We rent robotics class sets to schools. We need a two-wheel robot chassis kit that pupils build, program to follow lines or avoid obstacles, and strip again. It gets rough handling.

1. Volume is 2,000 kits a year. This is a cheap product, and price comes before looks.
2. The bare chassis fits a storage tray of 200 x 150 x 100 mm and weighs under 400 g without cells and boards.
3. It carries 0.5 kg of boards and sensors besides four AA cells. It also takes a 30 N hand press in the middle of its top, as when wires are pushed in.
4. Fully loaded at 6 V it reaches 0.6 m/s on the level and climbs 1 in 20. It stops from full speed within 150 mm without tipping.
5. It turns on the spot inside a 250 mm circle.
6. It runs indoors, dry, on smooth floors and tables with taped lines up to 0.5 mm thick.
7. It takes our flat battery holder, 58 x 63 x 16 mm, whose M3 screws stand 14 to 38 mm apart.
8. It works with our motor driver: two channels, 6 V, 1.5 A each, with two-way JST RCY plugs.
9. Our boards have differing M3 hole patterns. Our line sensors hang across the front on their own M3 standoffs. Leave room for a 26 mm encoder disc on each drive.
10. Pupils build it with a screwdriver and a spanner, about ten times a year, without solder or glue.
11. Any broken piece can be replaced on its own.
12. The maker is a small educational-robotics works with printing, sheet cutting, light machining and hand assembly. It buys mouldings, rubber goods, pressings, turned parts, motors and electronics from regular suppliers.

---

**What the lessons ask of it**

The chassis should weigh about 330 g. With 0.5 kg of payload and 110 g of cells it is 0.94 kg, or 9.2 N. I take rolling drag as 5 % of that, 0.46 N. A 1 in 20 ramp adds another 0.46 N, so the drive must hold 0.92 N. The structural case is the 30 N hand press on top of the payload.

**Decisions**

1. **Two driven wheels and a ball, so that it turns on the spot.**
   - A steered wheel with 45° of lock on a 90 mm wheelbase turns about a point 90 mm to the side. Its outer tyre then sweeps a circle of at least 308 mm, which is too wide.
   - Four driven wheels put two motors on each driver channel. That is up to 3 A at stall against 1.5 A.
   - With two wheels the farthest corner lies 113 mm from the middle of the axle, so the circle is 226 mm.

2. **Two decks, so that the weight stays behind the axle.** The nose skid clears the floor, so the load must sit between axle and ball, 90 mm apart. The battery holder takes 58 mm of that. On a single deck the boards would move ahead of the axle and could tip it. The cells therefore lie on the lower deck and the boards go above them, with 30 mm between the decks.

3. **Decks of 3 mm polycarbonate, routed.**
   - Acrylic costs less and can be laser cut, but it can crack in a fall from a table, and pupils could cut themselves on the pieces.
   - Both decks weigh about 107 g. In 3 mm aluminium they would weigh about 243 g and take the chassis past 400 g. Thinner aluminium would still short the underside of a board.
   - At 2,000 a year, routing needs no mould for a plate 175 mm long.
   - The upper deck's weakest section crosses the slots near its middle, where about 49 mm of width is left. A 30 N press there bends it with 1,060 N mm. Over 49 x 3²/6 = 74 mm³ that is 14 MPa, or 16 MPa with the payload.
   - The lower deck is weakest between the motor holders, with 37.6 mm left and about 12 MPa. Polycarbonate yields at around 60 MPa, though slot ends, and the narrow strip between the upper deck's middle slots, see more locally.
   - Behind each rear post hole lie 4.8 mm of sheet. With the posts 3 mm nearer the tail it would be only 1.8 mm.

4. **Bought 48:1 gear motors.** They turn at 250 rpm at 6 V and draw at most 1.5 A at stall.
   - On 66 mm tyres that is 0.86 m/s running free. A 120:1 gearbox would give 0.35 m/s.
   - Running torque of 0.02 N m on a 33 mm radius gives 1.2 N from both wheels, against the 0.92 N needed. Stall at 0.08 N m gives 4.8 N.
   - The wheel overhangs the gearbox collar by 18.2 mm. With 14 N on a wheel during the hand press, the flatted plastic shaft sees about 25 MPa.

5. **Motors clamped by flat plates, not brackets.** Each gearbox hangs between two T-shaped polycarbonate holders whose heads bear on the lower deck.
   - Two M3 x 30 screws squeeze holder, gearbox and holder. The deck's web between the holders is 18.8 mm wide, like the gearbox, so the same screws clamp the deck and the motor can't toe in or out.
   - Bought sheet varies by 0.3 mm either way. Upright slots in the holders let the gearbox close on any deck from 2.3 to 3.7 mm.
   - The upper nuts rise at least 0.25 mm past the deck's underside, so the deck has a window there. It is 11 mm wide against a 12.5 mm stem, which leaves two shoulders to back each inner holder.

6. **Moulded wheels with separate tyres.** ABS hubs carry natural rubber tyres, so a worn tyre is replaced alone. Crush ribs in the hub's socket grip the shaft and take up its tolerance, and the wheel goes on by hand. Ready-made wheels of this kind cost less. I accept tool money for 4,000 wheels a year, to control fit and spares, only if those don't fit.

7. **A bought 15 mm ball caster.** It carries about 4 N and is rated for 10 kg. Two 25 mm spacers bring the lower deck level at 44 mm over the floor. The shell clears the floor by 3 mm. A 0.5 mm tape edge asks for 0.385 x 4.1 = 1.6 N for an instant.

8. **Places for the school's own parts.**
   - The upper deck has 4 mm slots and holes for M3 screws.
   - The nose of the lower deck has five T-slots for sensors, and the front posts stand in the outer two.
   - Two crosswise slots take the battery screws.
   - Two windows over the axle clear the encoder discs.

9. **Leads that can't pull on the solder.** We solder the leads before delivery. They run forward under the deck, rise through the nut window and pass under one releasable cable tie. A plain tie would have to be cut, and replaced at each build. We cut each tie, spares too, from 150 to about 50 mm before delivery. That leaves a 20 mm tail, where the full length would drag on the floor. The plugs end between the decks. They pass the upper deck's 7.5 mm holes, since the plug's body measures 5.9 mm across its corners.
10. **A skid under the nose.** Without one, full reverse at speed can tip the robot. A brass standoff, turned 37 mm long, stands 47 mm ahead of the axle and has a nylon screw for a foot. At the foot of the ramp it needs 0.05 x 47 = 2.4 mm of room, 0.5 mm more for a taped line there and 0.3 mm more when the ball is on tape too. That makes 3.2 mm, and it has 4.8 mm. When it touches, the chassis leans 6° and the weight still lies about 33 mm behind the axle, so the ball drops back.

**Making**

- Decks and holders: routed in polycarbonate. A 1 mm cutter clears the slots' corners for the holders' square stems; other inner corners keep the cutter's radius. Openings come before outlines, so that the sheet still holds the piece while its holes are cut.
- Hubs: injection moulded, with two slides for the tyre seat.
- Tyres: compression moulded round a loose mandrel.
- Bought: gear motors, caster, brass posts, spacers and skid, M3 screws and nuts, leads, plugs and cable tie.

**Assembly**

1. Drop the inner holders through the lower deck.
2. Put the outer holder and both screws on each motor and slide it in from the side.
3. Hold the gearbox up and the holders' heads down. Tighten the self-locking nuts an eighth of a turn past touching.
4. Fix the spacers to the caster, then screw it under the tail.
5. Fit the four posts and the skid with nuts at 0.05 N m. That is roughly 80 N, or 9 MPa under a post and 13 MPa at the T-slots. Screw the nylon foot into the skid.
6. Stretch the tyres over the hubs and push the wheels on.
7. Bring up the leads, tie them, and fit the upper deck with four screws, snug only.

For service, a wheel pulls off by hand. A motor slides out sideways once its wheel, two nuts, any encoder disc and the cable tie are off.

**Check against the brief**

| Need | Verdict |
|---|---|
| Tray | Met: 175.5 x 128 x 83 mm, in 200 x 150 x 100 mm |
| Mass | Met: 330 g by calculation, against 400 g |
| Payload and 30 N press | 16 MPa averaged over the weakest deck section; to be tested with a fingertip between the middle slots |
| 0.6 m/s loaded | About 0.78 m/s by calculation; to be tested |
| 1 in 20 ramp | 0.92 N needed, 1.2 N available; to be tested |
| Stop in 150 mm | 92 mm at 4 m/s²; to be tested, and only if the driver limits braking to that |
| 250 mm circle | Met: 226 mm |
| 0.5 mm tape | To be tested |
| Battery holder | To be tried: 1.2 mm to spare lengthwise, or 0.9 mm after the play of the motor holders and caster screws; for this the caster's flange stands 0.5 mm past the tail, since with the caster 1 mm farther forward the play could use up all the room |
| Driver and plugs | Plugs met: two-way JST RCY. Current not shown: 1.5 A at stall leaves no margin on the driver's 1.5 A, so the motor supplier must guarantee it at the voltage of fresh cells, or the driver must limit it; a sudden reversal at speed draws more, so the driver must ramp it. Does yours do so, whatever pupils program? |
| Boards | To be tried with each hole pattern |
| Sensors | To be tried with their hole pattern, beside the nose skid |
| Encoder discs | Met: a 26 mm disc rises 1.75 mm into the deck and is 13 mm long there; its window is 22 x 6.5 mm |
| Ten builds a year | To be tested |
| Rough handling | Not shown: falls from a table have to be tested, above all onto a wheel and its plastic shaft |
| Screwdriver and spanner only | Wheels and tyres go on by hand, and the cable tie opens by hand; a 5.5 mm spanner has yet to be tried on the upper motor nuts, at their 11 mm window |
| Single replacement | Missed for a motor lead, which needs solder or a new motor; met for the rest, with the motors and caster as whole units. Would you stock the motor with its leads as one spare? |
| Price | Not costed; ready-made wheels must be quoted and tried first, and ours tooled only if those don't fit; the model shows ours |

**Weak spots still open**

- The ball can still lift. With the payload 20 mm above the top deck and no cells, it does so at about 4.8 m/s², or 4.3 m/s² down the ramp. Full reverse at speed can then drop the nose on its skid. The driver must therefore hold braking and reversal to 4 m/s²; can yours? Sensors in the foremost slots come down 7 mm and may touch the floor first. They must hang higher than that or farther back; at what height do yours read?
- Polycarbonate creeps, so posts may need tightening again; a loaded trial must show how soon.
- Crush ribs and self-locking nuts lose grip with repeated builds, so hubs, nuts and cable ties belong in the spares box.
- Sensors need long standoffs, since the deck is 44 mm up. How long are yours? Short ones must be replaced.

design.py (build123d, millimetres) builds the pieces and their assembly, and ends with product, the parts list, where each made piece names the folder of its shop programs. Its other words: bodies: what moves as one, the first standing still; joins: how the copies of a body hold; joints: a tree, each at 0 in the pose drawn; flexible: thin and springy; rolls: how it runs on the floor; cables: drawn only; order: each copy with the way it comes from, and how far; show: about six seconds of the product at work; along: threaded on before the wire is fixed; in_place: wound, tied or threaded where it sits; carries: the load of its use; yearly: how many are made in a year; spec: the ratings, loads, sizes and flows of such a product; drives: what moves each axis; tools: tool points with their payload.

FILE: design.py
"""Platforma: a two-deck polycarbonate robot chassis with two driven wheels and a ball caster. The nose points to -x."""
import math

from build123d import *


# Both decks
SHEET = 3
SHEET_SCATTER = 0.3  # either way, as the sheet is bought
DECK_LENGTH = 175
DECK_WIDTH = 110
NOSE_BULGE = 23
TAIL_WIDTH = 81
TAIL_CHAMFER = 30.5  # along the deck
M3_CLEAR = 3.4
REAR_POST = (81, 37)
CUTTER = 1  # diameter of the router's finest, for the corners of the holders' slots

# Upper deck: the openings mirror about the centre line, and those of nose and tail about PATTERN_X
PATTERN_X = -1.5
SLOT_WIDTH = 4
SHORT_SLOT = 10.5
SHORT_SLOT_X = (53, 72.5)
SHORT_SLOT_Y = 24.5
EDGE_SLOT = 14
EDGE_SLOT_AT = (53.5, 45.5)
CROSS_SLOT = 12.5
CROSS_SLOT_X = (62.5, 75.5)
CROSS_SLOT_Y = 7.5
CORNER_SLOT_AT = (67.5, 39.5)  # at the tail only
BOARD_HOLE = 4
BOARD_HOLE_X = 23.5
BOARD_HOLE_Y = (9, 19, 47)
END_HOLE = 3.5
END_HOLE_X = 81
CABLE_HOLE = 7.5
CABLE_HOLE_X = 34.5
HOOK_LONG = 20.5  # the legs of a hooked slot, centre to centre
HOOK_SHORT = 3
HOOKS = (  # corner, way of the long leg, way of the short leg
    ((4, 44), 180, 270),
    ((-13.5, 24), 270, 0),
    ((1.5, 3.5), 90, 0),
)

# Lower deck
WAIST = 70
NOTCH_FRONT = -59
NOTCH_REAR = 22
NOTCH_CHAMFER = 5
NOTCH_STEP = 5  # from the waist to the front chamfer
TAIL_NOTCH = (3.5, 10)
T_SLOTS = 5  # for line sensors; the front posts stand in the outer two
T_PITCH = 18.5  # degrees
T_BAR = 11.5
T_BAR_RADIUS = 72.5
T_FOOT_RADIUS = 64.5
CASTER_X = 72  # leaves the battery holder 1.2 to spare
SKID_X = -65  # between the sensor slots
SPARE_HOLE = 3.2
SPARE_HOLE_Y = 7.5
SPARE_HOLE_AHEAD = 9
DISC_WINDOW = (22, 6.5)  # room for an encoder disc on each inner shaft end
DISC_WINDOW_Y = 5.5
SENSOR_SLOT = 16  # on the centre line
SENSOR_SLOT_X = -49
BATTERY_SLOT = 16  # for the two M3 screws, 14 to 38 apart, of the buyer's 4 x AA holder (58 x 63 x 16)
BATTERY_SLOT_Y = 13
TIE_X = -36  # a cable tie takes the pull off the solder tags
TIE_SLOT = (8, 2.5)
TIE_WEB = 7  # between its two slots
HOLDER_PLAY = 0.2  # of a stem, along its slot
HOLDER_LEAD = 0.3  # at the mouth of an outer holder's notch
NUT_WINDOW = 11  # for the upper motor nuts, their spanner and the leads; narrower than a stem, so that two shoulders back each inner holder

# Motor holder
HOLDER_HEAD = (15, 4)
HOLDER_STEM = 12.5
HOLDER_FOOT = 5.5  # below the lower screw
HOLDER_CORNER = 1
HOLDER_RELIEF = 0.5  # radius at the root of each ear
HOLDER_TRAVEL = 1  # its holes are upright slots: head and gearbox close on any deck from 2.3 to 3.7 thick

AXLE_X = -18
GEARBOX_NOSE = 11.3  # ahead of the shaft
GEARBOX_BACK = 26.3  # behind the shaft, like the four below
NECK_END = 37.5
CAN_END = 45.5
CAP_END = 50.5
BUSH_END = 52.2
GEARBOX_HEIGHT = 22.5
GEARBOX_WIDTH = 18.8
GEARBOX_CORNER = 5
GEARBOX_EDGE = 0.4
GEARBOX_SEAM = (2, 0.3)  # between its halves: from the middle plane, width and depth
NECK = (22, 17.2)  # diameter, across flats
CAN = (20.2, 15.1)  # motor of size 130
BUSH = 9.6
CAP_GROOVE = (2, 3)
SHAFT = 5.4
SHAFT_FLATS = 3.7
SHAFT_OUT = 9
SHAFT_BORE = (1.8, 7)
SHAFT_PLAY = 0.2
COLLAR = (9, 0.8)
MOUNT_X = 20.5
MOUNT_PITCH = 17.5
MOUNT_HOLE = 3
LUG_X = 14.3
LUG = (5.4, 3)
PEG_X = 11
PEG = (4, 2)
STRAP = (6, 0.8)  # width, thickness
STRAP_START = 28
STRAP_BEND = 2
STRAP_HOOK_X = 31
STRAP_HOOK = (2, 3, 1.4)
STRAP_PLAY = 0.4
TAG_X = 48
TAG_PITCH = 10
TAG = (2, 2.5, 0.3)  # width, height, thickness
TAG_EYE = 1

# Wheel hub: z is the axle, outward from the wheel's middle plane
TRACK = 102
HUB_WIDTH = 25
RIM_RADIUS = 26.5
RIM_LIP = 1.8
LIP_DRAFT = 0.1
SEAT_RADIUS = 24  # under the tyre's beads
BARREL_RADIUS = 22.2
LIP_RADIUS = 1.2
LEDGE_RADIUS = 20.2
LEDGE_Z = 8.5
HUB_WALL = 1.7
HUB_FILLET = 0.5
DRAFT = 1  # degrees
CORE_DRAFT = 0.6
SPOKES = 5
SPOKE_FACE_Z = 11.8
SPOKE_FLAT_RADIUS = 12.5  # the face is flat to here, then curves down to the rim
SPOKE_DROP = 2.2
SPOKE_THICKNESS = 2.2
SPOKE_TIP = 5.5
VALLEY_RADIUS = 9.8  # where the flanks of two spokes would meet
VALLEY_FILLET = 3.5
DIMPLE = (1.5, 0.5)
DIMPLE_RADIUS = 14.5
DISH_RADIUS = (8.7, 7.8)  # at its mouth and its floor
DISH_FLOOR_Z = 5.5
DISH_BACK_RADIUS = (10, 9.3)
CAP_RADIUS = (4.6, 4.8)  # at its top and its foot
CAP_Z = 9
BOSS_RADIUS = 4.3
RIB = 1.1  # at its free edge, which lies in the middle plane
RIB_FILLET = 0.45
SOCKET_DEPTH = 7.7
SOCKET_PLAY = 0.05  # on the round sides of the TT motor's shaft, which only centre the wheel
SOCKET_FLATS = 3.8
CRUSH_FLATS = 3.55  # over the crush ribs, which alone grip: a hand pushes the wheel on or pulls it off with 40 to 60 N
CRUSH_RADIUS = 0.5
CRUSH_PITCH = 2
CRUSH_LEAD = 3
SOCKET_LEAD = 0.5
CORE_HOLE = (4.4, 3.4)  # behind the socket, whose floor stops the shaft

# Tyre
TYRE_RADIUS = 33
TYRE_WIDTH = 26
CROWN_WIDTH = 11
CROWN_BLEND = 15
SHOULDER_ANGLE = 11  # degrees
SHOULDER_RADIUS = 2
TREAD_DEPTH = 0.8
TYRE_WALL = 2  # hollow
HOLLOW_CORNER = 5  # lets the tyre strip off its mandrel
BEAD_STRETCH = 0.8  # moulded 3 % under the seat and the lips: it grips with over 16 N, and the motor stalls at 3.3 N there
BEAD_RADIUS = 0.7
BLOCKS = 23
BLOCK_LENGTH = 6
INNER_ROW = (0.8, 5.3)  # from the middle plane
OUTER_ROW = (6.7, 11)
BLOCK_SLANT = 3

# Ball caster, bought
CASTER_PITCH = 40
CASTER_FLANGE = 32
CASTER_EAR = (21, 3.5)  # centre of its tip, radius
CASTER_HOLE = 4
CASTER_SHEET = 0.8
CASTER_SHELL = 29
CASTER_BEND = 0.6  # inside, from skirt to flange; its outside leaves a groove round the cup's rim
CASTER_SKIRT_Z = 10.5  # over the floor, like the two below
CASTER_SHOULDER_Z = 6.5
CASTER_MOUTH_Z = 3
CASTER_NOSE_RADIUS = 10
CASTER_MOUTH_RADIUS = 6.6
CASTER_DOME_RADIUS = 10
CASTER_NOSE_ROUND = 5
BALL = 15
BALL_PLAY = 0.03

# Fasteners, bought
M3 = 3
M3_PITCH = 0.5
POST_LENGTH = 30
SPACER_LENGTH = 25
SKID_LENGTH = 37  # its foot clears the floor by 4.85; a taped ramp's foot asks for 3.2
SPACER_FLATS = 4.7
STUD = 6
SHORT_SCREW = 6
LONG_SCREW = 30
FOOT_SCREW = 5
PAN_HEAD = (5.6, 2.4)
PAN_CROWN = 1.3
RECESS = (3.2, 1, 1.6, 0.7)  # across its top, across its floor, depth, width
END_CHAMFER = 0.3
NUT = (5.5, 2.4)
NUT_COLLAR = (5.2, 4.4, 1.6)  # over the nylon insert: foot, top, height

# Motor leads with JST RCY plugs, which pass the nut window and the upper deck's cable holes, and their cable tie
LEAD = 1.3
LEAD_BEND = 6
PLUG = (14, 5.2, 2.8)
PLUG_PITCH = 2.5
PLUG_KEY = (7, 1.2, 0.6)
PLUG_WAY = (6, 1)  # depth, width
PLUG_AT = (-10, 21)
TIE = (4.8, 1.2)  # width, thickness
TIE_HEAD = (7.5, 6.5, 5)
TIE_TAIL = 20

SPOKE_ANGLE = (32, 20)
TREAD_ANGLE = (96, 102)

# Sizes that follow
SIDES = (-1, 1)  # left, right
NOSE_RADIUS = ((DECK_WIDTH / 2) ** 2 + NOSE_BULGE**2) / (2 * NOSE_BULGE)
NOSE_CENTRE = NOSE_RADIUS - DECK_LENGTH / 2
FRONT_POST_ANGLE = math.radians(T_PITCH * (T_SLOTS - 1) / 2)
FRONT_POST = (NOSE_CENTRE - T_FOOT_RADIUS * math.cos(FRONT_POST_ANGLE), T_FOOT_RADIUS * math.sin(FRONT_POST_ANGLE))
POSTS = [(x, side * y) for x, y in (FRONT_POST, REAR_POST) for side in SIDES]
SPACERS = [(CASTER_X, side * CASTER_PITCH / 2) for side in SIDES]
AXLE_Z = TYRE_RADIUS
LOWER_Z = AXLE_Z + GEARBOX_HEIGHT / 2
UPPER_Z = LOWER_Z + SHEET + POST_LENGTH
CASTER_Z = LOWER_Z - SPACER_LENGTH
HOLDER_X = AXLE_X + MOUNT_X
BATTERY_X = (HOLDER_X + HOLDER_HEAD[0] / 2 + CASTER_X - PAN_HEAD[0] / 2) / 2  # the deck is clear from the holders' heads to the caster's screws
GEARBOX_OUTER_Y = WAIST / 2 - SHEET
GEARBOX_INNER_Y = GEARBOX_OUTER_Y - GEARBOX_WIDTH
MOTOR_Y = GEARBOX_OUTER_Y - GEARBOX_WIDTH / 2
SOCKET_FLOOR_Z = GEARBOX_OUTER_Y + SHAFT_OUT - TRACK / 2
BOSS_END_Z = SOCKET_FLOOR_Z - SOCKET_DEPTH
SLOPE = math.tan(math.radians(DRAFT))
UP = (Align.CENTER, Align.CENTER, Align.MIN)
DOWN = (Align.CENTER, Align.CENTER, Align.MAX)


def both_sides(*points):
    return [(x, side * y) for x, y in points for side in SIDES]


def both_ends(*points):
    return both_sides(*[(PATTERN_X + end * x, y) for x, y in points for end in SIDES])


def deck_outline():
    """Round nose, straight sides, chamfered tail."""
    nose, tail, side = -DECK_LENGTH / 2, DECK_LENGTH / 2, DECK_WIDTH / 2
    with BuildSketch() as outline:
        with BuildLine():
            ThreePointArc((nose + NOSE_BULGE, side), (nose, 0), (nose + NOSE_BULGE, -side))
            Polyline((nose + NOSE_BULGE, -side), (tail - TAIL_CHAMFER, -side), (tail, -TAIL_WIDTH / 2),
                     (tail, TAIL_WIDTH / 2), (tail - TAIL_CHAMFER, side), (nose + NOSE_BULGE, side))
        make_face()
    return outline.sketch


def two_flats(diameter, flats):
    """A circle with two flats, which run along x."""
    with BuildSketch() as section:
        Circle(diameter / 2)
        Rectangle(2 * diameter, flats, mode=Mode.INTERSECT)
    return section.sketch


def make_upper_deck():
    with BuildPart() as deck:
        extrude(deck_outline(), amount=SHEET)
        with BuildSketch():
            with Locations(*both_ends(*[(x, SHORT_SLOT_Y) for x in SHORT_SLOT_X]), *both_sides(CORNER_SLOT_AT)):
                SlotOverall(SHORT_SLOT, SLOT_WIDTH)
            with Locations(*both_ends(EDGE_SLOT_AT)):
                SlotOverall(EDGE_SLOT, SLOT_WIDTH)
            with Locations(*both_ends(*[(x, CROSS_SLOT_Y) for x in CROSS_SLOT_X])):
                SlotOverall(CROSS_SLOT, SLOT_WIDTH, rotation=90)
        extrude(amount=SHEET, mode=Mode.SUBTRACT)
        with BuildSketch():  # hooked slots
            for corner, long_way, short_way in HOOKS:
                for length, way in ((HOOK_LONG, long_way), (HOOK_SHORT, short_way)):
                    with Locations(Location(corner, way) * Pos(length / 2, 0)):
                        SlotCenterToCenter(length, SLOT_WIDTH)
            mirror(about=Plane.XZ)
        extrude(amount=SHEET, mode=Mode.SUBTRACT)
        with Locations(*both_ends(*[(BOARD_HOLE_X, y) for y in BOARD_HOLE_Y])):
            Hole(BOARD_HOLE / 2)
        with Locations((PATTERN_X, 0)):
            with GridLocations(2 * END_HOLE_X, 0, 2, 1):
                Hole(END_HOLE / 2)
            with GridLocations(2 * CABLE_HOLE_X, 0, 2, 1):
                Hole(CABLE_HOLE / 2)
        with Locations(*POSTS):
            Hole(M3_CLEAR / 2)
    return deck.part


def make_lower_deck():
    waist, side = WAIST / 2, DECK_WIDTH / 2
    slot, slot_width = HOLDER_STEM + HOLDER_PLAY, SHEET + SHEET_SCATTER + HOLDER_PLAY / 2
    with BuildPart() as deck:
        extrude(deck_outline(), amount=SHEET)
        with BuildSketch():  # wheel notches and motor seats
            Polygon((NOTCH_FRONT, side), (NOTCH_FRONT, waist + NOTCH_STEP + NOTCH_CHAMFER),
                    (NOTCH_FRONT + NOTCH_CHAMFER, waist + NOTCH_STEP), (NOTCH_FRONT + NOTCH_CHAMFER, waist),
                    (NOTCH_REAR - NOTCH_CHAMFER, waist), (NOTCH_REAR, waist + NOTCH_CHAMFER), (NOTCH_REAR, side), align=None)
            # The web between two holders is as wide as the gearbox, so the motor screws clamp them to the deck as well
            with Locations((HOLDER_X, GEARBOX_OUTER_Y)):
                Rectangle(slot, SHEET, align=(Align.CENTER, Align.MIN))
            with Locations((HOLDER_X, waist)):
                Trapezoid(slot + 2 * HOLDER_LEAD, HOLDER_LEAD, 45, rotation=180, align=(Align.CENTER, Align.MIN))
            with Locations((HOLDER_X, GEARBOX_INNER_Y)):
                Rectangle(slot, slot_width, align=(Align.CENTER, Align.MAX))
                Rectangle(NUT_WINDOW, GEARBOX_INNER_Y, align=(Align.CENTER, Align.MAX))
            # The router clears the slots' corners sideways, so that the faces which back the square stems stay whole
            with Locations(*[(HOLDER_X + end * slot / 2, y + CUTTER / 2) for end in SIDES for y in (GEARBOX_OUTER_Y, GEARBOX_INNER_Y - CUTTER, GEARBOX_INNER_Y - slot_width)]):
                Circle(CUTTER / 2)
            with Locations((AXLE_X, DISC_WINDOW_Y)):
                RectangleRounded(*DISC_WINDOW, SHEET / 2)
            with Locations((TIE_X, (TIE_WEB + TIE_SLOT[1]) / 2)):
                SlotOverall(*TIE_SLOT)
            with Locations((BATTERY_X, BATTERY_SLOT_Y)):
                SlotOverall(BATTERY_SLOT, M3_CLEAR, rotation=90)
            mirror(about=Plane.XZ)
        extrude(amount=SHEET, mode=Mode.SUBTRACT)
        with BuildSketch():  # sensor slots
            with Locations((NOSE_CENTRE, 0)):
                with PolarLocations(T_BAR_RADIUS, T_SLOTS, 180 - math.degrees(FRONT_POST_ANGLE), T_PITCH * T_SLOTS):
                    SlotOverall(T_BAR, M3_CLEAR, rotation=90)
                    with Locations(((T_FOOT_RADIUS - T_BAR_RADIUS) / 2, 0)):
                        SlotCenterToCenter(T_BAR_RADIUS - T_FOOT_RADIUS, M3_CLEAR)
            with Locations((SENSOR_SLOT_X, 0)):
                SlotOverall(SENSOR_SLOT, M3_CLEAR)
            with Locations(((DECK_LENGTH - TAIL_NOTCH[0]) / 2, 0)):
                Rectangle(*TAIL_NOTCH)
        extrude(amount=SHEET, mode=Mode.SUBTRACT)
        with Locations(*both_sides(REAR_POST), *SPACERS, (SKID_X, 0)):
            Hole(M3_CLEAR / 2)
        with Locations(*both_sides((CASTER_X, SPARE_HOLE_Y)), (CASTER_X - SPARE_HOLE_AHEAD, 0)):
            Hole(SPARE_HOLE / 2)
    return deck.part


def make_motor_holder():
    """A T whose head bears on the deck and whose stem carries the gearbox. The origin lies between its slots."""
    shoulder, foot = GEARBOX_HEIGHT / 2 + SHEET, -MOUNT_PITCH / 2 - HOLDER_FOOT
    with BuildPart() as holder:
        with BuildSketch() as tee:
            with Locations((0, shoulder)):
                Rectangle(*HOLDER_HEAD, align=(Align.CENTER, Align.MIN))
                Rectangle(HOLDER_STEM, shoulder - foot, align=(Align.CENTER, Align.MAX))
            fillet(tee.vertices().group_by(Axis.Y)[-1], HOLDER_CORNER)
            chamfer(tee.vertices().group_by(Axis.Y)[0], HOLDER_CORNER)  # leads into the deck's slot
            with Locations(*[(side * HOLDER_STEM / 2, shoulder - HOLDER_RELIEF) for side in SIDES]):
                Circle(HOLDER_RELIEF, mode=Mode.SUBTRACT)
        extrude(amount=SHEET)
        with BuildSketch():
            with GridLocations(0, MOUNT_PITCH, 1, 2):  # the TT motor's mounting holes
                SlotCenterToCenter(HOLDER_TRAVEL, M3_CLEAR, rotation=90)
        extrude(amount=SHEET, mode=Mode.SUBTRACT)
    return holder.part


def spoke_face(drop=0):
    """Three points on the curved part of the spokes' face, or so far behind it; the last lies in the barrel's wall."""
    span = BARREL_RADIUS - SPOKE_FLAT_RADIUS
    radius = (span**2 + SPOKE_DROP**2) / (2 * SPOKE_DROP)
    return [(SPOKE_FLAT_RADIUS + out, SPOKE_FACE_Z - drop - radius + math.sqrt(radius**2 - out**2)) for out in (0, span / 2, span + HUB_WALL / 2)]


def spoke_star():
    """The five tapered spokes as seen along the axle."""
    with BuildSketch() as star:
        corners = []
        for k in range(SPOKES):
            for point, turn in (((VALLEY_RADIUS, 0), k - 0.5), ((BARREL_RADIUS + HUB_WALL / 4, -SPOKE_TIP / 2), k), ((BARREL_RADIUS + HUB_WALL / 4, SPOKE_TIP / 2), k)):
                corners.append(Vector(point).rotate(Axis.Z, turn * 360 / SPOKES))
        Polygon(*corners, align=None)
        fillet(star.vertices().sort_by_distance((0, 0, 0))[:SPOKES], VALLEY_FILLET)
    return star.sketch


def hub_rib():
    """The rib behind one spoke, from the boss to the barrel; it ends inside the wall of the dish."""
    dish_z = DISH_FLOOR_Z - HUB_WALL / 2
    with BuildPart() as rib:
        with BuildSketch(Plane.YZ):
            Trapezoid(RIB, SPOKE_FACE_Z, 90 + DRAFT / 2, align=(Align.CENTER, Align.MIN))
        extrude(amount=RIM_RADIUS)
        with BuildSketch(Plane.XZ):
            inner, middle, outer = spoke_face(SPOKE_THICKNESS / 2)
            Polygon((BOSS_RADIUS - 1, 0), (outer[0], 0), outer, middle, inner, (DISH_RADIUS[0] + HUB_WALL / 3, inner[1]),
                    (DISH_RADIUS[1] + HUB_WALL / 3, dish_z), (BOSS_RADIUS - 1, dish_z), align=None)
        extrude(amount=RIB, both=True, mode=Mode.INTERSECT)
    return rib.part


def make_wheel_hub():
    half, back_z = HUB_WIDTH / 2, SPOKE_FACE_Z - SPOKE_THICKNESS
    lip, under_ledge, under_dish = half - RIM_LIP, LEDGE_Z - HUB_WALL, DISH_FLOOR_Z - HUB_WALL
    face, back = spoke_face(), spoke_face(SPOKE_THICKNESS)
    with BuildPart() as hub:
        with BuildSketch(Plane.XZ) as centre:  # spoke disc, dish, cap and boss
            with BuildLine():
                Polyline(face[0], (DISH_RADIUS[0], SPOKE_FACE_Z), (DISH_RADIUS[1], DISH_FLOOR_Z), (CAP_RADIUS[1], DISH_FLOOR_Z),
                         (CAP_RADIUS[0], CAP_Z), (0, CAP_Z), (0, BOSS_END_Z), (BOSS_RADIUS, BOSS_END_Z),
                         (BOSS_RADIUS + SLOPE * (under_dish - BOSS_END_Z), under_dish), (DISH_BACK_RADIUS[1], under_dish),
                         (DISH_BACK_RADIUS[0], back_z), back[0])
                ThreePointArc(*back)
                Line(back[2], face[2])
                ThreePointArc(*face)
            make_face()
            fillet(centre.vertices().filter_by(lambda v: 0 < v.X < SPOKE_FLAT_RADIUS - 1), HUB_FILLET)
        revolve(axis=Axis.Z)
        extrude(spoke_star(), amount=HUB_WIDTH, both=True, mode=Mode.INTERSECT)
        with BuildSketch(Plane.XZ) as rim:  # barrel, with a lip at each side and a ledge behind the spokes
            Polygon((BARREL_RADIUS + SLOPE * (half + under_ledge), -half), (RIM_RADIUS - LIP_DRAFT, -half), (RIM_RADIUS, -lip - LIP_DRAFT),
                    (SEAT_RADIUS, -lip), (SEAT_RADIUS, lip), (RIM_RADIUS, lip + LIP_DRAFT), (RIM_RADIUS - LIP_DRAFT, half),
                    (BARREL_RADIUS + SLOPE * (half - LEDGE_Z), half), (BARREL_RADIUS, LEDGE_Z), (LEDGE_RADIUS, LEDGE_Z),
                    (LEDGE_RADIUS, under_ledge), (BARREL_RADIUS, under_ledge), align=None)
            fillet(rim.vertices().filter_by(lambda v: LEDGE_RADIUS + 1 < v.X < RIM_RADIUS - 1 and abs(v.Y) < half - 1), HUB_FILLET)
            fillet(rim.vertices().filter_by(lambda v: abs(v.Y) > half - 1), LIP_RADIUS)
        revolve(axis=Axis.Z)
        with PolarLocations(0, SPOKES):
            add(hub_rib())
        flanks = hub.faces(Select.LAST).filter_by(GeomType.PLANE).filter_by(lambda f: 0 < abs(round(f.normal_at().Z, 3)) < SLOPE)
        fillet(flanks.edges().filter_by(lambda e: e.center().Z > RIB_FILLET), RIB_FILLET)
        with Locations((0, 0, SPOKE_FACE_Z)):
            with PolarLocations(DIMPLE_RADIUS, SPOKES):
                Cylinder(DIMPLE[0] / 2, DIMPLE[1], align=DOWN, mode=Mode.SUBTRACT)
        # Socket for the TT gear motor's shaft, 5.4 with two flats 3.7 apart; two crush ribs bear on each flat
        socket = two_flats(SHAFT + SOCKET_PLAY, SOCKET_FLATS)
        extrude(Plane.XY.offset(BOSS_END_Z) * socket, amount=SOCKET_DEPTH, mode=Mode.SUBTRACT)
        chamfer(hub.faces().sort_by(Axis.Z)[0].inner_wires()[0].edges(), SOCKET_LEAD)
        with Locations((0, 0, BOSS_END_Z + SOCKET_LEAD + CRUSH_LEAD)):
            with GridLocations(CRUSH_PITCH, CRUSH_FLATS + 2 * CRUSH_RADIUS, 2, 2):
                Cylinder(CRUSH_RADIUS, SOCKET_DEPTH - SOCKET_LEAD - CRUSH_LEAD, align=UP)
                Cone(CRUSH_RADIUS / 2, CRUSH_RADIUS, CRUSH_LEAD, align=DOWN)
        extrude(Plane.XY.offset(SOCKET_FLOOR_Z) * two_flats(*CORE_HOLE), amount=CAP_Z - HUB_WALL - SOCKET_FLOOR_Z, taper=CORE_DRAFT, mode=Mode.SUBTRACT)
    return hub.part


def crown(below, half):
    """The section under the tread's surface, so far below the tops of its blocks: level in the middle, falling to each shoulder."""
    top = TYRE_RADIUS - below
    edge = top - (half - CROWN_WIDTH / 2) * math.tan(math.radians(SHOULDER_ANGLE))
    with BuildSketch(mode=Mode.PRIVATE) as section:
        Polygon((SEAT_RADIUS - BEAD_STRETCH, -half), (edge, -half), (top, -CROWN_WIDTH / 2), (top, CROWN_WIDTH / 2), (edge, half), (SEAT_RADIUS - BEAD_STRETCH, half), align=None)
        fillet(section.vertices().group_by(Axis.X)[-1], CROWN_BLEND - below)
    return section.sketch


def make_tyre():
    half, lip = TYRE_WIDTH / 2, HUB_WIDTH / 2 - RIM_LIP
    outside, tops = crown(TREAD_DEPTH, half), crown(0, half)
    with BuildPart(mode=Mode.PRIVATE) as blocks:  # one pitch of the tread: a chevron between two square blocks
        revolve(Plane.XZ * tops.rotate(Axis.Y, 180), axis=Axis.Z)
        with BuildSketch(Plane.YZ.offset(TYRE_RADIUS - TREAD_DEPTH - TYRE_WALL + 0.1)):
            front, rear = -BLOCK_LENGTH / 2, BLOCK_LENGTH / 2
            Polygon((front - BLOCK_SLANT, INNER_ROW[0]), (rear - BLOCK_SLANT, INNER_ROW[0]), (rear, INNER_ROW[1]), (front, INNER_ROW[1]), align=None)
            Polygon((front, OUTER_ROW[0]), (rear, OUTER_ROW[0]), (rear, OUTER_ROW[1]), (front, OUTER_ROW[1]), align=None)
            mirror(about=Plane.XZ)
        extrude(amount=TYRE_RADIUS, mode=Mode.INTERSECT)
    with BuildPart() as tyre:
        with BuildSketch(Plane.XZ) as carcass:
            add(outside)
            fillet(carcass.vertices().filter_by(lambda v: v.X > RIM_RADIUS and abs(v.Y) > lip), SHOULDER_RADIUS)
            RectangleRounded(2 * (TYRE_RADIUS - TREAD_DEPTH - TYRE_WALL), 2 * (lip - TYRE_WALL), HOLLOW_CORNER, mode=Mode.SUBTRACT)
            with Locations(*both_sides((0, half))):  # the beads sit behind the rim's lips
                Rectangle(2 * (RIM_RADIUS - BEAD_STRETCH), 2 * (half - lip), mode=Mode.SUBTRACT)
            fillet(carcass.vertices().filter_by(lambda v: v.X < RIM_RADIUS + 1 and abs(v.Y) > half - 1), BEAD_RADIUS)
            fillet(carcass.vertices().filter_by(lambda v: v.X < SEAT_RADIUS), BEAD_RADIUS)
        revolve(axis=Axis.Z)
        with PolarLocations(0, BLOCKS):
            add(blocks.part)
    return tyre.part


# The gear motor's pieces share one origin: z is the output shaft, z = 0 the gearbox's middle, +z the wheel's side; the can lies at +x.
def make_gearbox():
    with BuildPart() as box:
        with Locations((-GEARBOX_NOSE, 0, 0)):
            Box(GEARBOX_NOSE + GEARBOX_BACK, GEARBOX_HEIGHT, GEARBOX_WIDTH, align=(Align.MIN, Align.CENTER, Align.CENTER))
        fillet(box.edges().filter_by(Axis.Z).group_by(Axis.X)[0], GEARBOX_CORNER)
        chamfer(box.edges().filter_by(Plane.XY), GEARBOX_EDGE)
        outline = section(section_by=Plane.XY.offset(GEARBOX_SEAM[0]), mode=Mode.PRIVATE)
        extrude(outline - offset(outline, -GEARBOX_SEAM[1], mode=Mode.PRIVATE), amount=GEARBOX_SEAM[1], dir=(0, 0, 1), mode=Mode.SUBTRACT)
        extrude(Plane.YZ.offset(GEARBOX_BACK) * two_flats(*NECK), amount=NECK_END - GEARBOX_BACK)
        extrude(Plane.YZ.offset(GEARBOX_BACK) * two_flats(*CAN), amount=NECK_END - GEARBOX_BACK, mode=Mode.SUBTRACT)
        with BuildSketch():  # nose lug
            with Locations((-GEARBOX_NOSE, 0)):
                SlotCenterToCenter(2 * (LUG_X - GEARBOX_NOSE), LUG[0])
            with Locations((-LUG_X, 0)):
                Circle(M3 / 2, mode=Mode.SUBTRACT)
        extrude(amount=LUG[1] / 2, both=True)
        with Locations((0, 0, GEARBOX_WIDTH / 2)):
            Cylinder(COLLAR[0] / 2, COLLAR[1], align=UP)  # bearing collar
            with Locations((PEG_X, 0)):
                Cylinder(PEG[0] / 2, PEG[1], align=UP)  # locating peg
        with Locations(*[(STRAP_HOOK_X, 0, side * (NECK[1] + STRAP_HOOK[2]) / 2) for side in SIDES]):
            Box(*STRAP_HOOK)
        with Locations(*both_sides((MOUNT_X, MOUNT_PITCH / 2))):
            Hole(MOUNT_HOLE / 2)
        Hole((SHAFT + SHAFT_PLAY) / 2)  # the output shaft's two plain bearings
    return box.part


def make_motor_can():
    with BuildPart() as can:
        extrude(Plane.YZ.offset(GEARBOX_BACK) * two_flats(*CAN), amount=CAN_END - GEARBOX_BACK)
    return can.part


def make_motor_cap():
    with BuildPart() as cap:
        extrude(Plane.YZ.offset(CAN_END) * two_flats(*CAN), amount=CAP_END - CAN_END)
        with BuildSketch(Plane.YZ.offset(CAP_END)):
            Circle(BUSH / 2)  # the rotor's rear bush
        extrude(amount=BUSH_END - CAP_END)
        with Locations(*both_sides(((CAN_END + CAP_END) / 2, CAN[0] / 2))):
            Box(CAP_END - CAN_END, *CAP_GROOVE, mode=Mode.SUBTRACT)  # for the can's tabs
    return cap.part


def make_solder_tag():
    width, height, thickness = TAG
    with BuildPart() as tag:
        with BuildSketch(Plane.XZ):
            Rectangle(width, height, align=(Align.CENTER, Align.MAX))
            with Locations((0, width / 2 - height)):
                Circle(TAG_EYE / 2, mode=Mode.SUBTRACT)
        extrude(amount=thickness / 2, both=True)
    return tag.part


def make_motor_strap():
    width, thickness = STRAP
    with BuildPart() as strap:
        with BuildSketch(Plane.XZ) as loop:
            with Locations((STRAP_START, 0)):
                Rectangle(BUSH_END + thickness - STRAP_START, NECK[1] + 2 * thickness, align=(Align.MIN, Align.CENTER))
                Rectangle(BUSH_END - STRAP_START, NECK[1], align=(Align.MIN, Align.CENTER), mode=Mode.SUBTRACT)
            fillet(loop.vertices().filter_by_position(Axis.X, BUSH_END, BUSH_END + thickness / 2), STRAP_BEND)
            fillet(loop.vertices().group_by(Axis.X)[-1], STRAP_BEND + thickness)
        extrude(amount=width / 2, both=True)
        with Locations((STRAP_HOOK_X + STRAP_PLAY / 2, 0, 0)):  # windows that catch the hooks
            Box(STRAP_HOOK[0] + STRAP_PLAY, STRAP_HOOK[1] + STRAP_PLAY, 2 * NECK[1], mode=Mode.SUBTRACT)
    return strap.part


def make_output_shaft():
    end = GEARBOX_WIDTH / 2 + SHAFT_OUT
    with BuildPart() as shaft:
        extrude(two_flats(SHAFT, SHAFT_FLATS), amount=end, both=True)
        chamfer(shaft.edges().group_by(Axis.Z)[0] + shaft.edges().group_by(Axis.Z)[-1], END_CHAMFER)
        Cylinder(SHAFT / 2, GEARBOX_WIDTH + 2 * COLLAR[1])  # round in its bearings
        with Locations(Plane.XY.offset(end), Plane.YX.offset(end)):
            Hole(SHAFT_BORE[0] / 2, SHAFT_BORE[1])
    return shaft.part


# The caster's pieces share one origin: the point where the ball meets the floor.
def make_caster_shell():
    t, skirt = CASTER_SHEET, CASTER_SHELL / 2
    bend_z = CASTER_Z - t - CASTER_BEND
    with BuildPart() as shell:
        with BuildSketch(Plane.XY.offset(CASTER_Z)) as flange:
            reach, tip = CASTER_EAR
            rise = (CASTER_FLANGE / 2 - tip) / reach
            run = math.sqrt(1 - rise**2)
            root, end = (CASTER_FLANGE / 2 * run, CASTER_FLANGE / 2 * rise), (tip * run, reach + tip * rise)
            Polygon(root, end, (-end[0], end[1]), (-root[0], root[1]), align=None)
            with Locations((0, reach)):
                Circle(tip)
            mirror(about=Plane.XZ)
            Circle(CASTER_FLANGE / 2)
            Circle(skirt + CASTER_BEND, mode=Mode.SUBTRACT)
        extrude(amount=-t)
        with BuildSketch(Plane.XZ):  # bend, skirt, shoulder and the nose that keeps the ball in
            with BuildLine():
                outer = Line((skirt, bend_z), (skirt, CASTER_SKIRT_Z))
                TangentArc(outer @ 1, (CASTER_NOSE_RADIUS, CASTER_SHOULDER_Z), tangent=(0, -1))
                RadiusArc((CASTER_NOSE_RADIUS, CASTER_SHOULDER_Z), (CASTER_MOUTH_RADIUS, CASTER_MOUTH_Z), CASTER_NOSE_ROUND)
                Line((CASTER_MOUTH_RADIUS, CASTER_MOUTH_Z), (CASTER_MOUTH_RADIUS + 0.2, CASTER_MOUTH_Z + t))
                RadiusArc((CASTER_MOUTH_RADIUS + 0.2, CASTER_MOUTH_Z + t), (CASTER_NOSE_RADIUS - t, CASTER_SHOULDER_Z + t), t - CASTER_NOSE_ROUND)
                inner = Line((skirt - t, bend_z), (skirt - t, CASTER_SKIRT_Z))
                TangentArc(inner @ 1, (CASTER_NOSE_RADIUS + 0.5, CASTER_SHOULDER_Z + t), tangent=(0, -1))
                Line((CASTER_NOSE_RADIUS + 0.5, CASTER_SHOULDER_Z + t), (CASTER_NOSE_RADIUS - t, CASTER_SHOULDER_Z + t))
                over = TangentArc(inner @ 0, (skirt + CASTER_BEND, CASTER_Z), tangent=(0, 1))
                under = TangentArc(outer @ 0, (skirt + CASTER_BEND, CASTER_Z - t), tangent=(0, 1))
                Line(over @ 1, under @ 1)
            make_face()
        revolve(axis=Axis.Z)
        with Locations(*both_sides((0, CASTER_PITCH / 2))):
            Hole(CASTER_HOLE / 2)
    return shell.part


def make_caster_cup():
    t, bore = CASTER_SHEET, CASTER_SHELL / 2 - CASTER_SHEET
    with BuildPart() as cup:
        with BuildSketch(Plane.XZ) as section:
            with Locations((0, CASTER_SKIRT_Z)):
                Rectangle(bore, CASTER_Z - CASTER_SKIRT_Z - 0.2, align=(Align.MIN, Align.MIN))
            with Locations((0, CASTER_SKIRT_Z + t)):
                Rectangle(bore - t, CASTER_Z, align=(Align.MIN, Align.MIN), mode=Mode.SUBTRACT)
            fillet(section.vertices().group_by(Axis.Y)[-1], 0.3)  # rolled rim
            with Locations((0, BALL / 2)):
                Circle(CASTER_DOME_RADIUS)
                Circle(BALL / 2 + BALL_PLAY, mode=Mode.SUBTRACT)
            with Locations((0, BALL / 2 + 1)):
                Rectangle(bore, CASTER_Z, align=(Align.MIN, Align.MIN), mode=Mode.INTERSECT)
        revolve(axis=Axis.Z)
    return cup.part


def make_caster_ball():
    with BuildPart() as ball:
        with Locations((0, 0, BALL / 2)):
            Sphere(BALL / 2)
    return ball.part


def hexagon(flats, length):
    """Hexagon bar on z = 0 whose corners are turned off at both ends."""
    with BuildPart() as bar:
        Cylinder(0.59 * flats, length, align=UP)
        chamfer(bar.edges().filter_by(GeomType.CIRCLE), 0.07 * flats)
        with BuildSketch():
            RegularPolygon(flats / 2, 6, major_radius=False)
        extrude(amount=length, mode=Mode.INTERSECT)
    return bar.part


def standoff(length):
    """Male-female hexagon standoff M3: the hexagon stands on z = 0, the stud points down."""
    with BuildPart() as part:
        add(hexagon(SPACER_FLATS, length))
        with Locations((0, 0, length)):
            Hole(M3 / 2, STUD)
        Cylinder(M3 / 2, STUD, align=DOWN)
        chamfer(part.edges().group_by(Axis.Z)[0], END_CHAMFER)
    return part.part


def make_deck_post():
    return standoff(POST_LENGTH)


def make_caster_spacer():
    return standoff(SPACER_LENGTH)


def make_nose_skid():
    return standoff(SKID_LENGTH)


def pan_screw(length):
    """ISO 7045 M3, with its cross recess."""
    radius, height = PAN_HEAD[0] / 2, PAN_HEAD[1]
    top, floor, depth, width = RECESS
    with BuildPart() as screw:
        Cylinder(radius, height, align=UP)
        fillet(screw.edges().group_by(Axis.Z)[-1], PAN_CROWN)
        Cylinder(M3 / 2, length, align=DOWN)
        chamfer(screw.edges().group_by(Axis.Z)[0], END_CHAMFER)
        for plane in (Plane.XZ, Plane.YZ):
            with BuildSketch(plane):
                Polygon((-floor / 2, height - depth), (floor / 2, height - depth), (top / 2, height), (-top / 2, height), align=None)
            extrude(amount=width / 2, both=True, mode=Mode.SUBTRACT)
    return screw.part


def make_short_screw():
    return pan_screw(SHORT_SCREW)


def make_motor_screw():
    return pan_screw(LONG_SCREW)


def make_skid_foot():
    return pan_screw(FOOT_SCREW)


def make_nut():
    """ISO 4032 M3."""
    with BuildPart() as nut:
        add(hexagon(*NUT))
        Hole(M3 / 2)
    return nut.part


def make_lock_nut():
    """ISO 10511 M3."""
    foot, top, height = NUT_COLLAR
    with BuildPart() as nut:
        add(hexagon(*NUT))
        with Locations((0, 0, NUT[1])):
            Cone(foot / 2, top / 2, height, align=UP)
        Hole(M3 / 2)
    return nut.part


def make_motor_plug():
    """JST RCY housing, two ways; the leads enter at x = 0."""
    length, width, height = PLUG
    with BuildPart() as plug:
        Box(length, width, height, align=(Align.MAX, Align.CENTER, Align.MIN))
        with Locations((PLUG_KEY[0] / 2 - length, 0, height)):
            Box(*PLUG_KEY, align=UP)
        with Locations(*[(-length, side * PLUG_PITCH / 2, height / 2) for side in SIDES]):
            Box(PLUG_WAY[0], PLUG_WAY[1], PLUG_WAY[1], align=(Align.MIN, Align.CENTER, Align.CENTER), mode=Mode.SUBTRACT)
    return plug.part


def make_cable_tie():
    """Drawn round the four leads and the deck's web, with enough tail left to thread it again; z = 0 is the deck's underside."""
    width, thickness = TIE
    with BuildPart() as tie:
        with BuildSketch(Plane.YZ) as loop:
            Rectangle(TIE_WEB, SHEET + LEAD, align=(Align.CENTER, Align.MIN))
            inside = fillet(loop.vertices().group_by(Axis.Y)[-1], LEAD)
            offset(amount=thickness)
            add(inside, mode=Mode.SUBTRACT)
        extrude(amount=width / 2, both=True)
        Box(*TIE_HEAD, align=DOWN)
        Box(width, thickness, TIE_HEAD[2] + TIE_TAIL, align=DOWN)
    return tie.part


def outward(side, y, x=AXLE_X, z=AXLE_Z, turn=0):
    """A place at y on the left (-1) or right (1), with its z pointing outward and its y up on the left."""
    return Location((x, side * y, z), (-90 * side, 0, 0)) * Rot(0, 0, turn)


def wheel_place(side, y, angles):
    return outward(side, y, turn=angles[side > 0] + 90 * (side + 1))


def motor_lead(side, pole, finish):
    """From the upper (1) or lower (-1) solder tag forward under the deck, up through the nut window, under the tie, and back in a loop to the plug."""
    x, top, tag_z = AXLE_X + TAG_X, LOWER_Z + SHEET, AXLE_Z + pole * TAG_PITCH / 2
    lane, plug = LEAD + pole * LEAD / 2, PLUG_AT[1] - pole * PLUG_PITCH / 2
    way = [  # place and direction, on the right side
        ((x, MOTOR_Y - CAN[1] / 2 - TAG[1], tag_z), (0, -1, 0)),
        ((x - 2 * LEAD_BEND, lane, tag_z + LEAD_BEND / 3), (-1, 0, 0.5 * (pole < 0))),
        ((HOLDER_X, lane, LOWER_Z + SHEET / 2), (-1, 0, 1)),
        ((HOLDER_X - 1.5 * LEAD_BEND, lane, top + LEAD_BEND / 3), (-1, 0, 0)),
        ((TIE_X + LEAD_BEND, lane, top + LEAD / 2), (-1, 0, 0)),
        ((TIE_X - TIE[0] / 2, lane, top + LEAD / 2), (-1, 0, 0)),
        ((TIE_X - TIE[0] / 2 - (plug - lane) / 2, (plug + lane) / 2, top + PLUG[2] / 2), (0, 1, 0)),
        ((TIE_X - TIE[0] / 2, plug, top + PLUG[2] / 2), (1, 0, 0)),
        ((PLUG_AT[0], plug, top + PLUG[2] / 2), (1, 0, 0))]
    return {"d": LEAD, "finish": finish, "through": [["chassis", *[[x, side * y, z] for x, y, z in point]] for point in way]}

MOTORS = [outward(side, MOTOR_Y) for side in SIDES]
MOUNTS = [(side, AXLE_Z + level * MOUNT_PITCH / 2) for side in SIDES for level in SIDES]

if __name__ == "__main__":
    holder, hub, tyre = make_motor_holder(), make_wheel_hub(), make_tyre()
    gearbox, can, cap, tag = make_gearbox(), make_motor_can(), make_motor_cap(), make_solder_tag()
    strap, shaft, plug = make_motor_strap(), make_output_shaft(), make_motor_plug()
    post, spacer = make_deck_post(), make_caster_spacer()
    screw, motor_screw, nut, lock_nut = make_short_screw(), make_motor_screw(), make_nut(), make_lock_nut()
    assembly = Compound(children=[
        Location((0, 0, LOWER_Z)) * make_lower_deck(),  # Lower deck-1
        Location((0, 0, UPPER_Z)) * make_upper_deck(),  # Upper deck-1
        *[Location((HOLDER_X, side * y + SHEET / 2, AXLE_Z), (90, 0, 0)) * holder for side in SIDES for y in (GEARBOX_INNER_Y - SHEET / 2, GEARBOX_OUTER_Y + SHEET / 2)],  # Motor holder
        *[place * gearbox for place in MOTORS],  # Gearbox
        *[place * can for place in MOTORS],  # Motor can
        *[place * cap for place in MOTORS],  # Motor cap
        *[place * Pos(TAG_X, -side * TAG_PITCH / 2, -CAN[1] / 2) * tag for side, place in zip(SIDES, MOTORS)],  # Upper solder tag
        *[place * Pos(TAG_X, side * TAG_PITCH / 2, -CAN[1] / 2) * tag for side, place in zip(SIDES, MOTORS)],  # Lower solder tag
        *[place * strap for place in MOTORS],  # Motor strap
        *[wheel_place(side, MOTOR_Y, SPOKE_ANGLE) * shaft for side in SIDES],  # Output shaft
        *[wheel_place(side, TRACK / 2, SPOKE_ANGLE) * hub for side in SIDES],  # Wheel hub
        *[wheel_place(side, TRACK / 2, TREAD_ANGLE) * tyre for side in SIDES],  # Tyre
        Location((CASTER_X, 0, 0)) * make_caster_shell(),  # Caster shell-1
        Location((CASTER_X, 0, 0)) * make_caster_cup(),  # Caster cup-1
        Location((CASTER_X, 0, 0)) * make_caster_ball(),  # Caster ball-1
        *[Location((x, y, LOWER_Z + SHEET)) * post for x, y in POSTS],  # Deck post
        *[Location((x, y, CASTER_Z)) * spacer for x, y in SPACERS],  # Caster spacer
        Location((SKID_X, 0, LOWER_Z), (180, 0, 0)) * make_nose_skid(),  # Nose skid-1
        Location((SKID_X, 0, LOWER_Z - SKID_LENGTH), (180, 0, 0)) * make_skid_foot(),  # Skid foot-1
        *[Location((x, y, z + SHEET)) * screw for places, z in ((POSTS, UPPER_Z), (SPACERS, LOWER_Z)) for x, y in places],  # Short screw
        *[outward(side, WAIST / 2, HOLDER_X, z) * motor_screw for side, z in MOUNTS],  # Motor screw
        *[outward(side, GEARBOX_INNER_Y - SHEET, HOLDER_X, z) * Rot(180, 0, 0) * lock_nut for side, z in MOUNTS],  # Motor nut
        *[Location((x, y, z - NUT[1])) * nut for places, z in ((POSTS, LOWER_Z), (SPACERS, CASTER_Z - CASTER_SHEET), ([(SKID_X, 0)], LOWER_Z + SHEET + NUT[1])) for x, y in places],  # Stud nut
        *[Location((x, y, LOWER_Z + SHEET), (0, 0, 180)) * plug for x, y in both_sides(PLUG_AT)],  # Motor plug
        Location((TIE_X, 0, LOWER_Z)) * make_cable_tie(),  # Cable tie-1
    ])


def copies(name, *numbers):
    return [f"{name}-{n}" for n in numbers]


def bought_standoff(length, grams):
    return {"bought": f"male-female hexagon standoff M3 x {length} + {STUD}, {SPACER_FLATS} across flats, brass", "material": "brass", "finish": "brass", "grams": grams,
            "threads": [{"male": True, "d": M3, "pitch": M3_PITCH, "from": [0, 0, 0], "to": [0, 0, -STUD]},
                        {"male": False, "d": M3, "pitch": M3_PITCH, "from": [0, 0, length], "to": [0, 0, length - STUD]}]}


def drive_steps(n, side):
    """The inner holder hangs in its slot. The gear motor, with the outer holder and both screws on it, slides in from the side.
    While the nuts are tightened, the gearbox is held up against the deck and the holders' heads down on it."""
    pair = (2 * n - 1, 2 * n)
    inner, outer = copies("Motor holder", *pair)
    return [{"put": [inner], "from": [0, 0, 1], "travel": 35},
            {"group": f"drive {n}", "steps": [
                {"put": [f"{name}-{n}" for name in ("Gearbox", "Motor can", "Motor cap", "Upper solder tag", "Lower solder tag", "Motor strap", "Output shaft")]},
                {"put": [outer], "from": [0, side, 0], "travel": 15},
                {"put": copies("Motor screw", *pair), "from": [0, side, 0], "travel": 35}]},
            {"put": [f"@drive {n}"], "from": [0, side, 0], "travel": 55},
            {"put": copies("Motor nut", *pair), "path": [[0, -5.5 * side, 0], [0, 0, -30]]}]


def wheel_steps(n, side):
    return [{"group": f"wheel {n}", "steps": [{"put": [f"Wheel hub-{n}"]}, {"put": [f"Tyre-{n}"], "from": [0, side, 0], "travel": 30}]},
            {"put": [f"@wheel {n}"], "from": [0, side, 0], "travel": 30}]


GEAR_MOTOR = "TT gear motor 1:48, 3-6 V, 250 rpm at 6 V, shaft on both sides"
CASTER = "ball castor 15, pressed steel, two-hole flange, 10 kg"
RED = "#c80422 plastic"
PAYLOAD_KG = 0.5
PAYLOAD_X = (AXLE_X + CASTER_X) / 2  # the nose skid clears the floor, so the load belongs between axle and ball
STALL_TORQUE = 0.08  # N m

product = {
    "name": "Platforma two-wheel polycarbonate robot chassis",
    "yearly": 2000,
    "pieces": {
        "Lower deck": {"folder": "lower_deck", "material": "pc", "finish": RED},
        "Upper deck": {"folder": "upper_deck", "material": "pc", "finish": RED},
        "Motor holder": {"folder": "motor_holder", "material": "pc", "finish": "clear"},
        "Wheel hub": {"folder": "wheel_hub", "material": "ABS", "finish": "#f5d000 plastic"},
        "Tyre": {"folder": "tyre", "material": "rubber NR", "finish": "black rubber"},
        "Gearbox": {"bought": GEAR_MOTOR, "material": "abs", "finish": "#f5c400 plastic", "grams": 11},
        "Motor can": {"bought": GEAR_MOTOR, "material": "zinc steel", "finish": "zinc steel", "grams": 15.5},
        "Motor cap": {"bought": GEAR_MOTOR, "material": "nylon", "finish": "black plastic", "grams": 1.5},
        "Upper solder tag": {"bought": GEAR_MOTOR, "material": "copper", "finish": "copper", "grams": 0.01},
        "Lower solder tag": {"bought": GEAR_MOTOR, "material": "copper", "finish": "copper", "grams": 0.01},
        "Motor strap": {"bought": GEAR_MOTOR, "material": "pc", "finish": "clear", "grams": 0.4, "flexible": True},
        "Output shaft": {"bought": GEAR_MOTOR, "material": "nylon", "finish": "white plastic", "grams": 1},
        "Caster shell": {"bought": CASTER, "material": "zinc steel", "finish": "zinc steel", "grams": 11},
        "Caster cup": {"bought": CASTER, "material": "zinc steel", "finish": "zinc steel", "grams": 12},
        "Caster ball": {"bought": CASTER, "material": "bearing steel", "finish": "chrome", "grams": 13.8},
        "Deck post": bought_standoff(POST_LENGTH, 4.8),
        "Caster spacer": bought_standoff(SPACER_LENGTH, 4),
        "Nose skid": bought_standoff(SKID_LENGTH, 5.9),
        "Skid foot": {"bought": f"pan-head screw M3 x {FOOT_SCREW}, nylon", "material": "nylon", "finish": "white plastic", "grams": 0.1,
                      "threads": [{"male": True, "d": M3, "pitch": M3_PITCH, "from": [0, 0, 0], "to": [0, 0, -FOOT_SCREW]}]},
        "Short screw": {"bought": f"ISO7045 M3x{SHORT_SCREW}", "finish": "zinc steel"},
        "Motor screw": {"bought": f"ISO7045 M3x{LONG_SCREW}", "finish": "zinc steel"},
        "Motor nut": {"bought": "ISO10511 M3", "finish": "zinc steel"},  # self-locking, since the motor shakes them
        "Stud nut": {"bought": "ISO4032 M3", "finish": "zinc steel"},
        "Motor plug": {"bought": "JST RCY plug, 2 ways, 3 A", "material": "nylon", "finish": "red plastic", "grams": 0.3},
        "Cable tie": {"bought": "releasable cable tie 4.8 x 150, nylon", "material": "nylon", "finish": "white plastic", "grams": 0.6, "flexible": True},
    },
    "bodies": {
        "chassis": ["Lower deck-1"],
        "left wheel": ["Output shaft-1", "Wheel hub-1", "Tyre-1"],
        "right wheel": ["Output shaft-2", "Wheel hub-2", "Tyre-2"],
        "caster ball": ["Caster ball-1"],
    },
    "joins": [
        *[[f"Wheel hub-{n}", f"Output shaft-{n}", "press"] for n in (1, 2)],
        *[[f"Tyre-{n}", f"Wheel hub-{n}", "press"] for n in (1, 2)],  # stretched over a lip, and held by its own tension
        *[[f"Motor plug-{n}", "Lower deck-1", "rests"] for n in (1, 2)],  # loose on their leads until the buyer's driver takes them
        ["Cable tie-1", "Lower deck-1", "tie"],
    ],
    "joints": [
        {"name": "left wheel", "type": "hinge", "on": "chassis", "moves": "left wheel", "at": [AXLE_X, -MOTOR_Y, AXLE_Z], "axis": [0, -1, 0]},
        {"name": "right wheel", "type": "hinge", "on": "chassis", "moves": "right wheel", "at": [AXLE_X, MOTOR_Y, AXLE_Z], "axis": [0, -1, 0]},
        {"name": "caster ball", "type": "ball", "on": "chassis", "moves": "caster ball", "at": [CASTER_X, 0, BALL / 2], "axis": [0, -1, 0]},
    ],
    # 250 rpm at 6 V is 1500 degrees a second and 0.86 m/s; the running torque is a quarter of the 0.08 N m at stall.
    # The buyer's driver brakes and reverses at 4 m/s2 at most, so that the nose stays off its skid: the ball lifts at 6.2 m/s2 empty,
    # at 7.4 with cells on the tail, and at 4.8 with no cells and the payload centred 20 over the upper deck.
    "drives": [{"joint": joint, "by": [f"Gearbox-{n}", f"Output shaft-{n}"], "rated": 0.02, "peak": STALL_TORQUE, "speed": 1500, "brake": False}
               for n, joint in ((1, "left wheel"), (2, "right wheel"))],
    "rolls": {"along": [-1, 0, 0], "wheels": [["left wheel", "Tyre-1"], ["right wheel", "Tyre-2"], ["caster ball.turn", "Caster ball-1"]]},
    "tools": [{"on": "Upper deck-1", "at": [PAYLOAD_X, 0, UPPER_Z + SHEET], "payload_kg": PAYLOAD_KG}],
    "carries": [{"on": ["Upper deck-1"], "newtons": round(9.81 * PAYLOAD_KG, 1)}],
    # One rail: 6 V, 3 A peak, from the buyer's 4 x AA holder on the lower deck's tail, through the buyer's switch and two-channel H-bridge; none is in the kit.
    # Left motor: channel A, Motor plug-1, a red and a black lead of 0.2 mm2, under 150 long. Right motor: channel B, Motor plug-2, the same.
    # Each takes 0.16 A running free and 1.5 A at most at stall. The kit has no brake, encoder, sensor, fan or stop button.
    "cables": [motor_lead(side, pole, finish) for side in SIDES for pole, finish in ((1, "red plastic"), (-1, "black plastic"))],
    "order": [  # the leads are soldered to the motors first; posts, spacers and skid get 0.05 N m (under 15 MPa on the polycarbonate), motor nuts an eighth of a turn past touching
        {"put": ["Lower deck-1"]},
        *drive_steps(1, -1),
        *drive_steps(2, 1),
        {"group": "caster", "steps": [
            {"put": ["Caster shell-1", "Caster cup-1", "Caster ball-1"]},
            {"put": copies("Caster spacer", 1, 2), "from": [0, 0, 1], "travel": 12},
            {"put": copies("Stud nut", 5, 6), "from": [0, 0, -1], "travel": 20}]},
        {"put": ["@caster"], "from": [0, 0, -1], "travel": 20},
        {"put": copies("Short screw", 5, 6), "from": [0, 0, 1], "travel": 12},
        {"put": copies("Deck post", 1, 2, 3, 4), "from": [0, 0, 1], "travel": 12},
        {"put": copies("Stud nut", 1, 2, 3, 4), "from": [0, 0, -1], "travel": 12},
        {"put": ["Nose skid-1"], "from": [0, 0, -1], "travel": 12},
        {"put": ["Stud nut-7"], "from": [0, 0, 1], "travel": 12},
        {"put": ["Skid foot-1"], "from": [0, 0, -1], "travel": 12},
        *wheel_steps(1, -1),
        *wheel_steps(2, 1),
        {"put": copies("Motor plug", 1, 2), "from": [0, 0, 1], "travel": 35},  # they come up through the nut window and are laid down
        {"put": ["Cable tie-1"], "in_place": "tied"},
        {"put": ["Upper deck-1"], "from": [0, 0, 1], "travel": 20},
        {"put": copies("Short screw", 1, 2, 3, 4), "from": [0, 0, 1], "travel": 12},
    ],
    "show": [
        {"move": {"roll": 300}, "seconds": 2},
        {"move": {"roll": -150}, "seconds": 2.5},
        {"move": {"roll": 0}, "seconds": 1.5},
    ],
    "spec": {"size": [DECK_LENGTH / 2 + CASTER_X + CASTER_FLANGE / 2, TRACK + TYRE_WIDTH, None], "grams": 330, "volts": 6,
             "loads": [{"joint": joint, "newton_metres": STALL_TORQUE} for joint in ("left wheel", "right wheel")]},
}
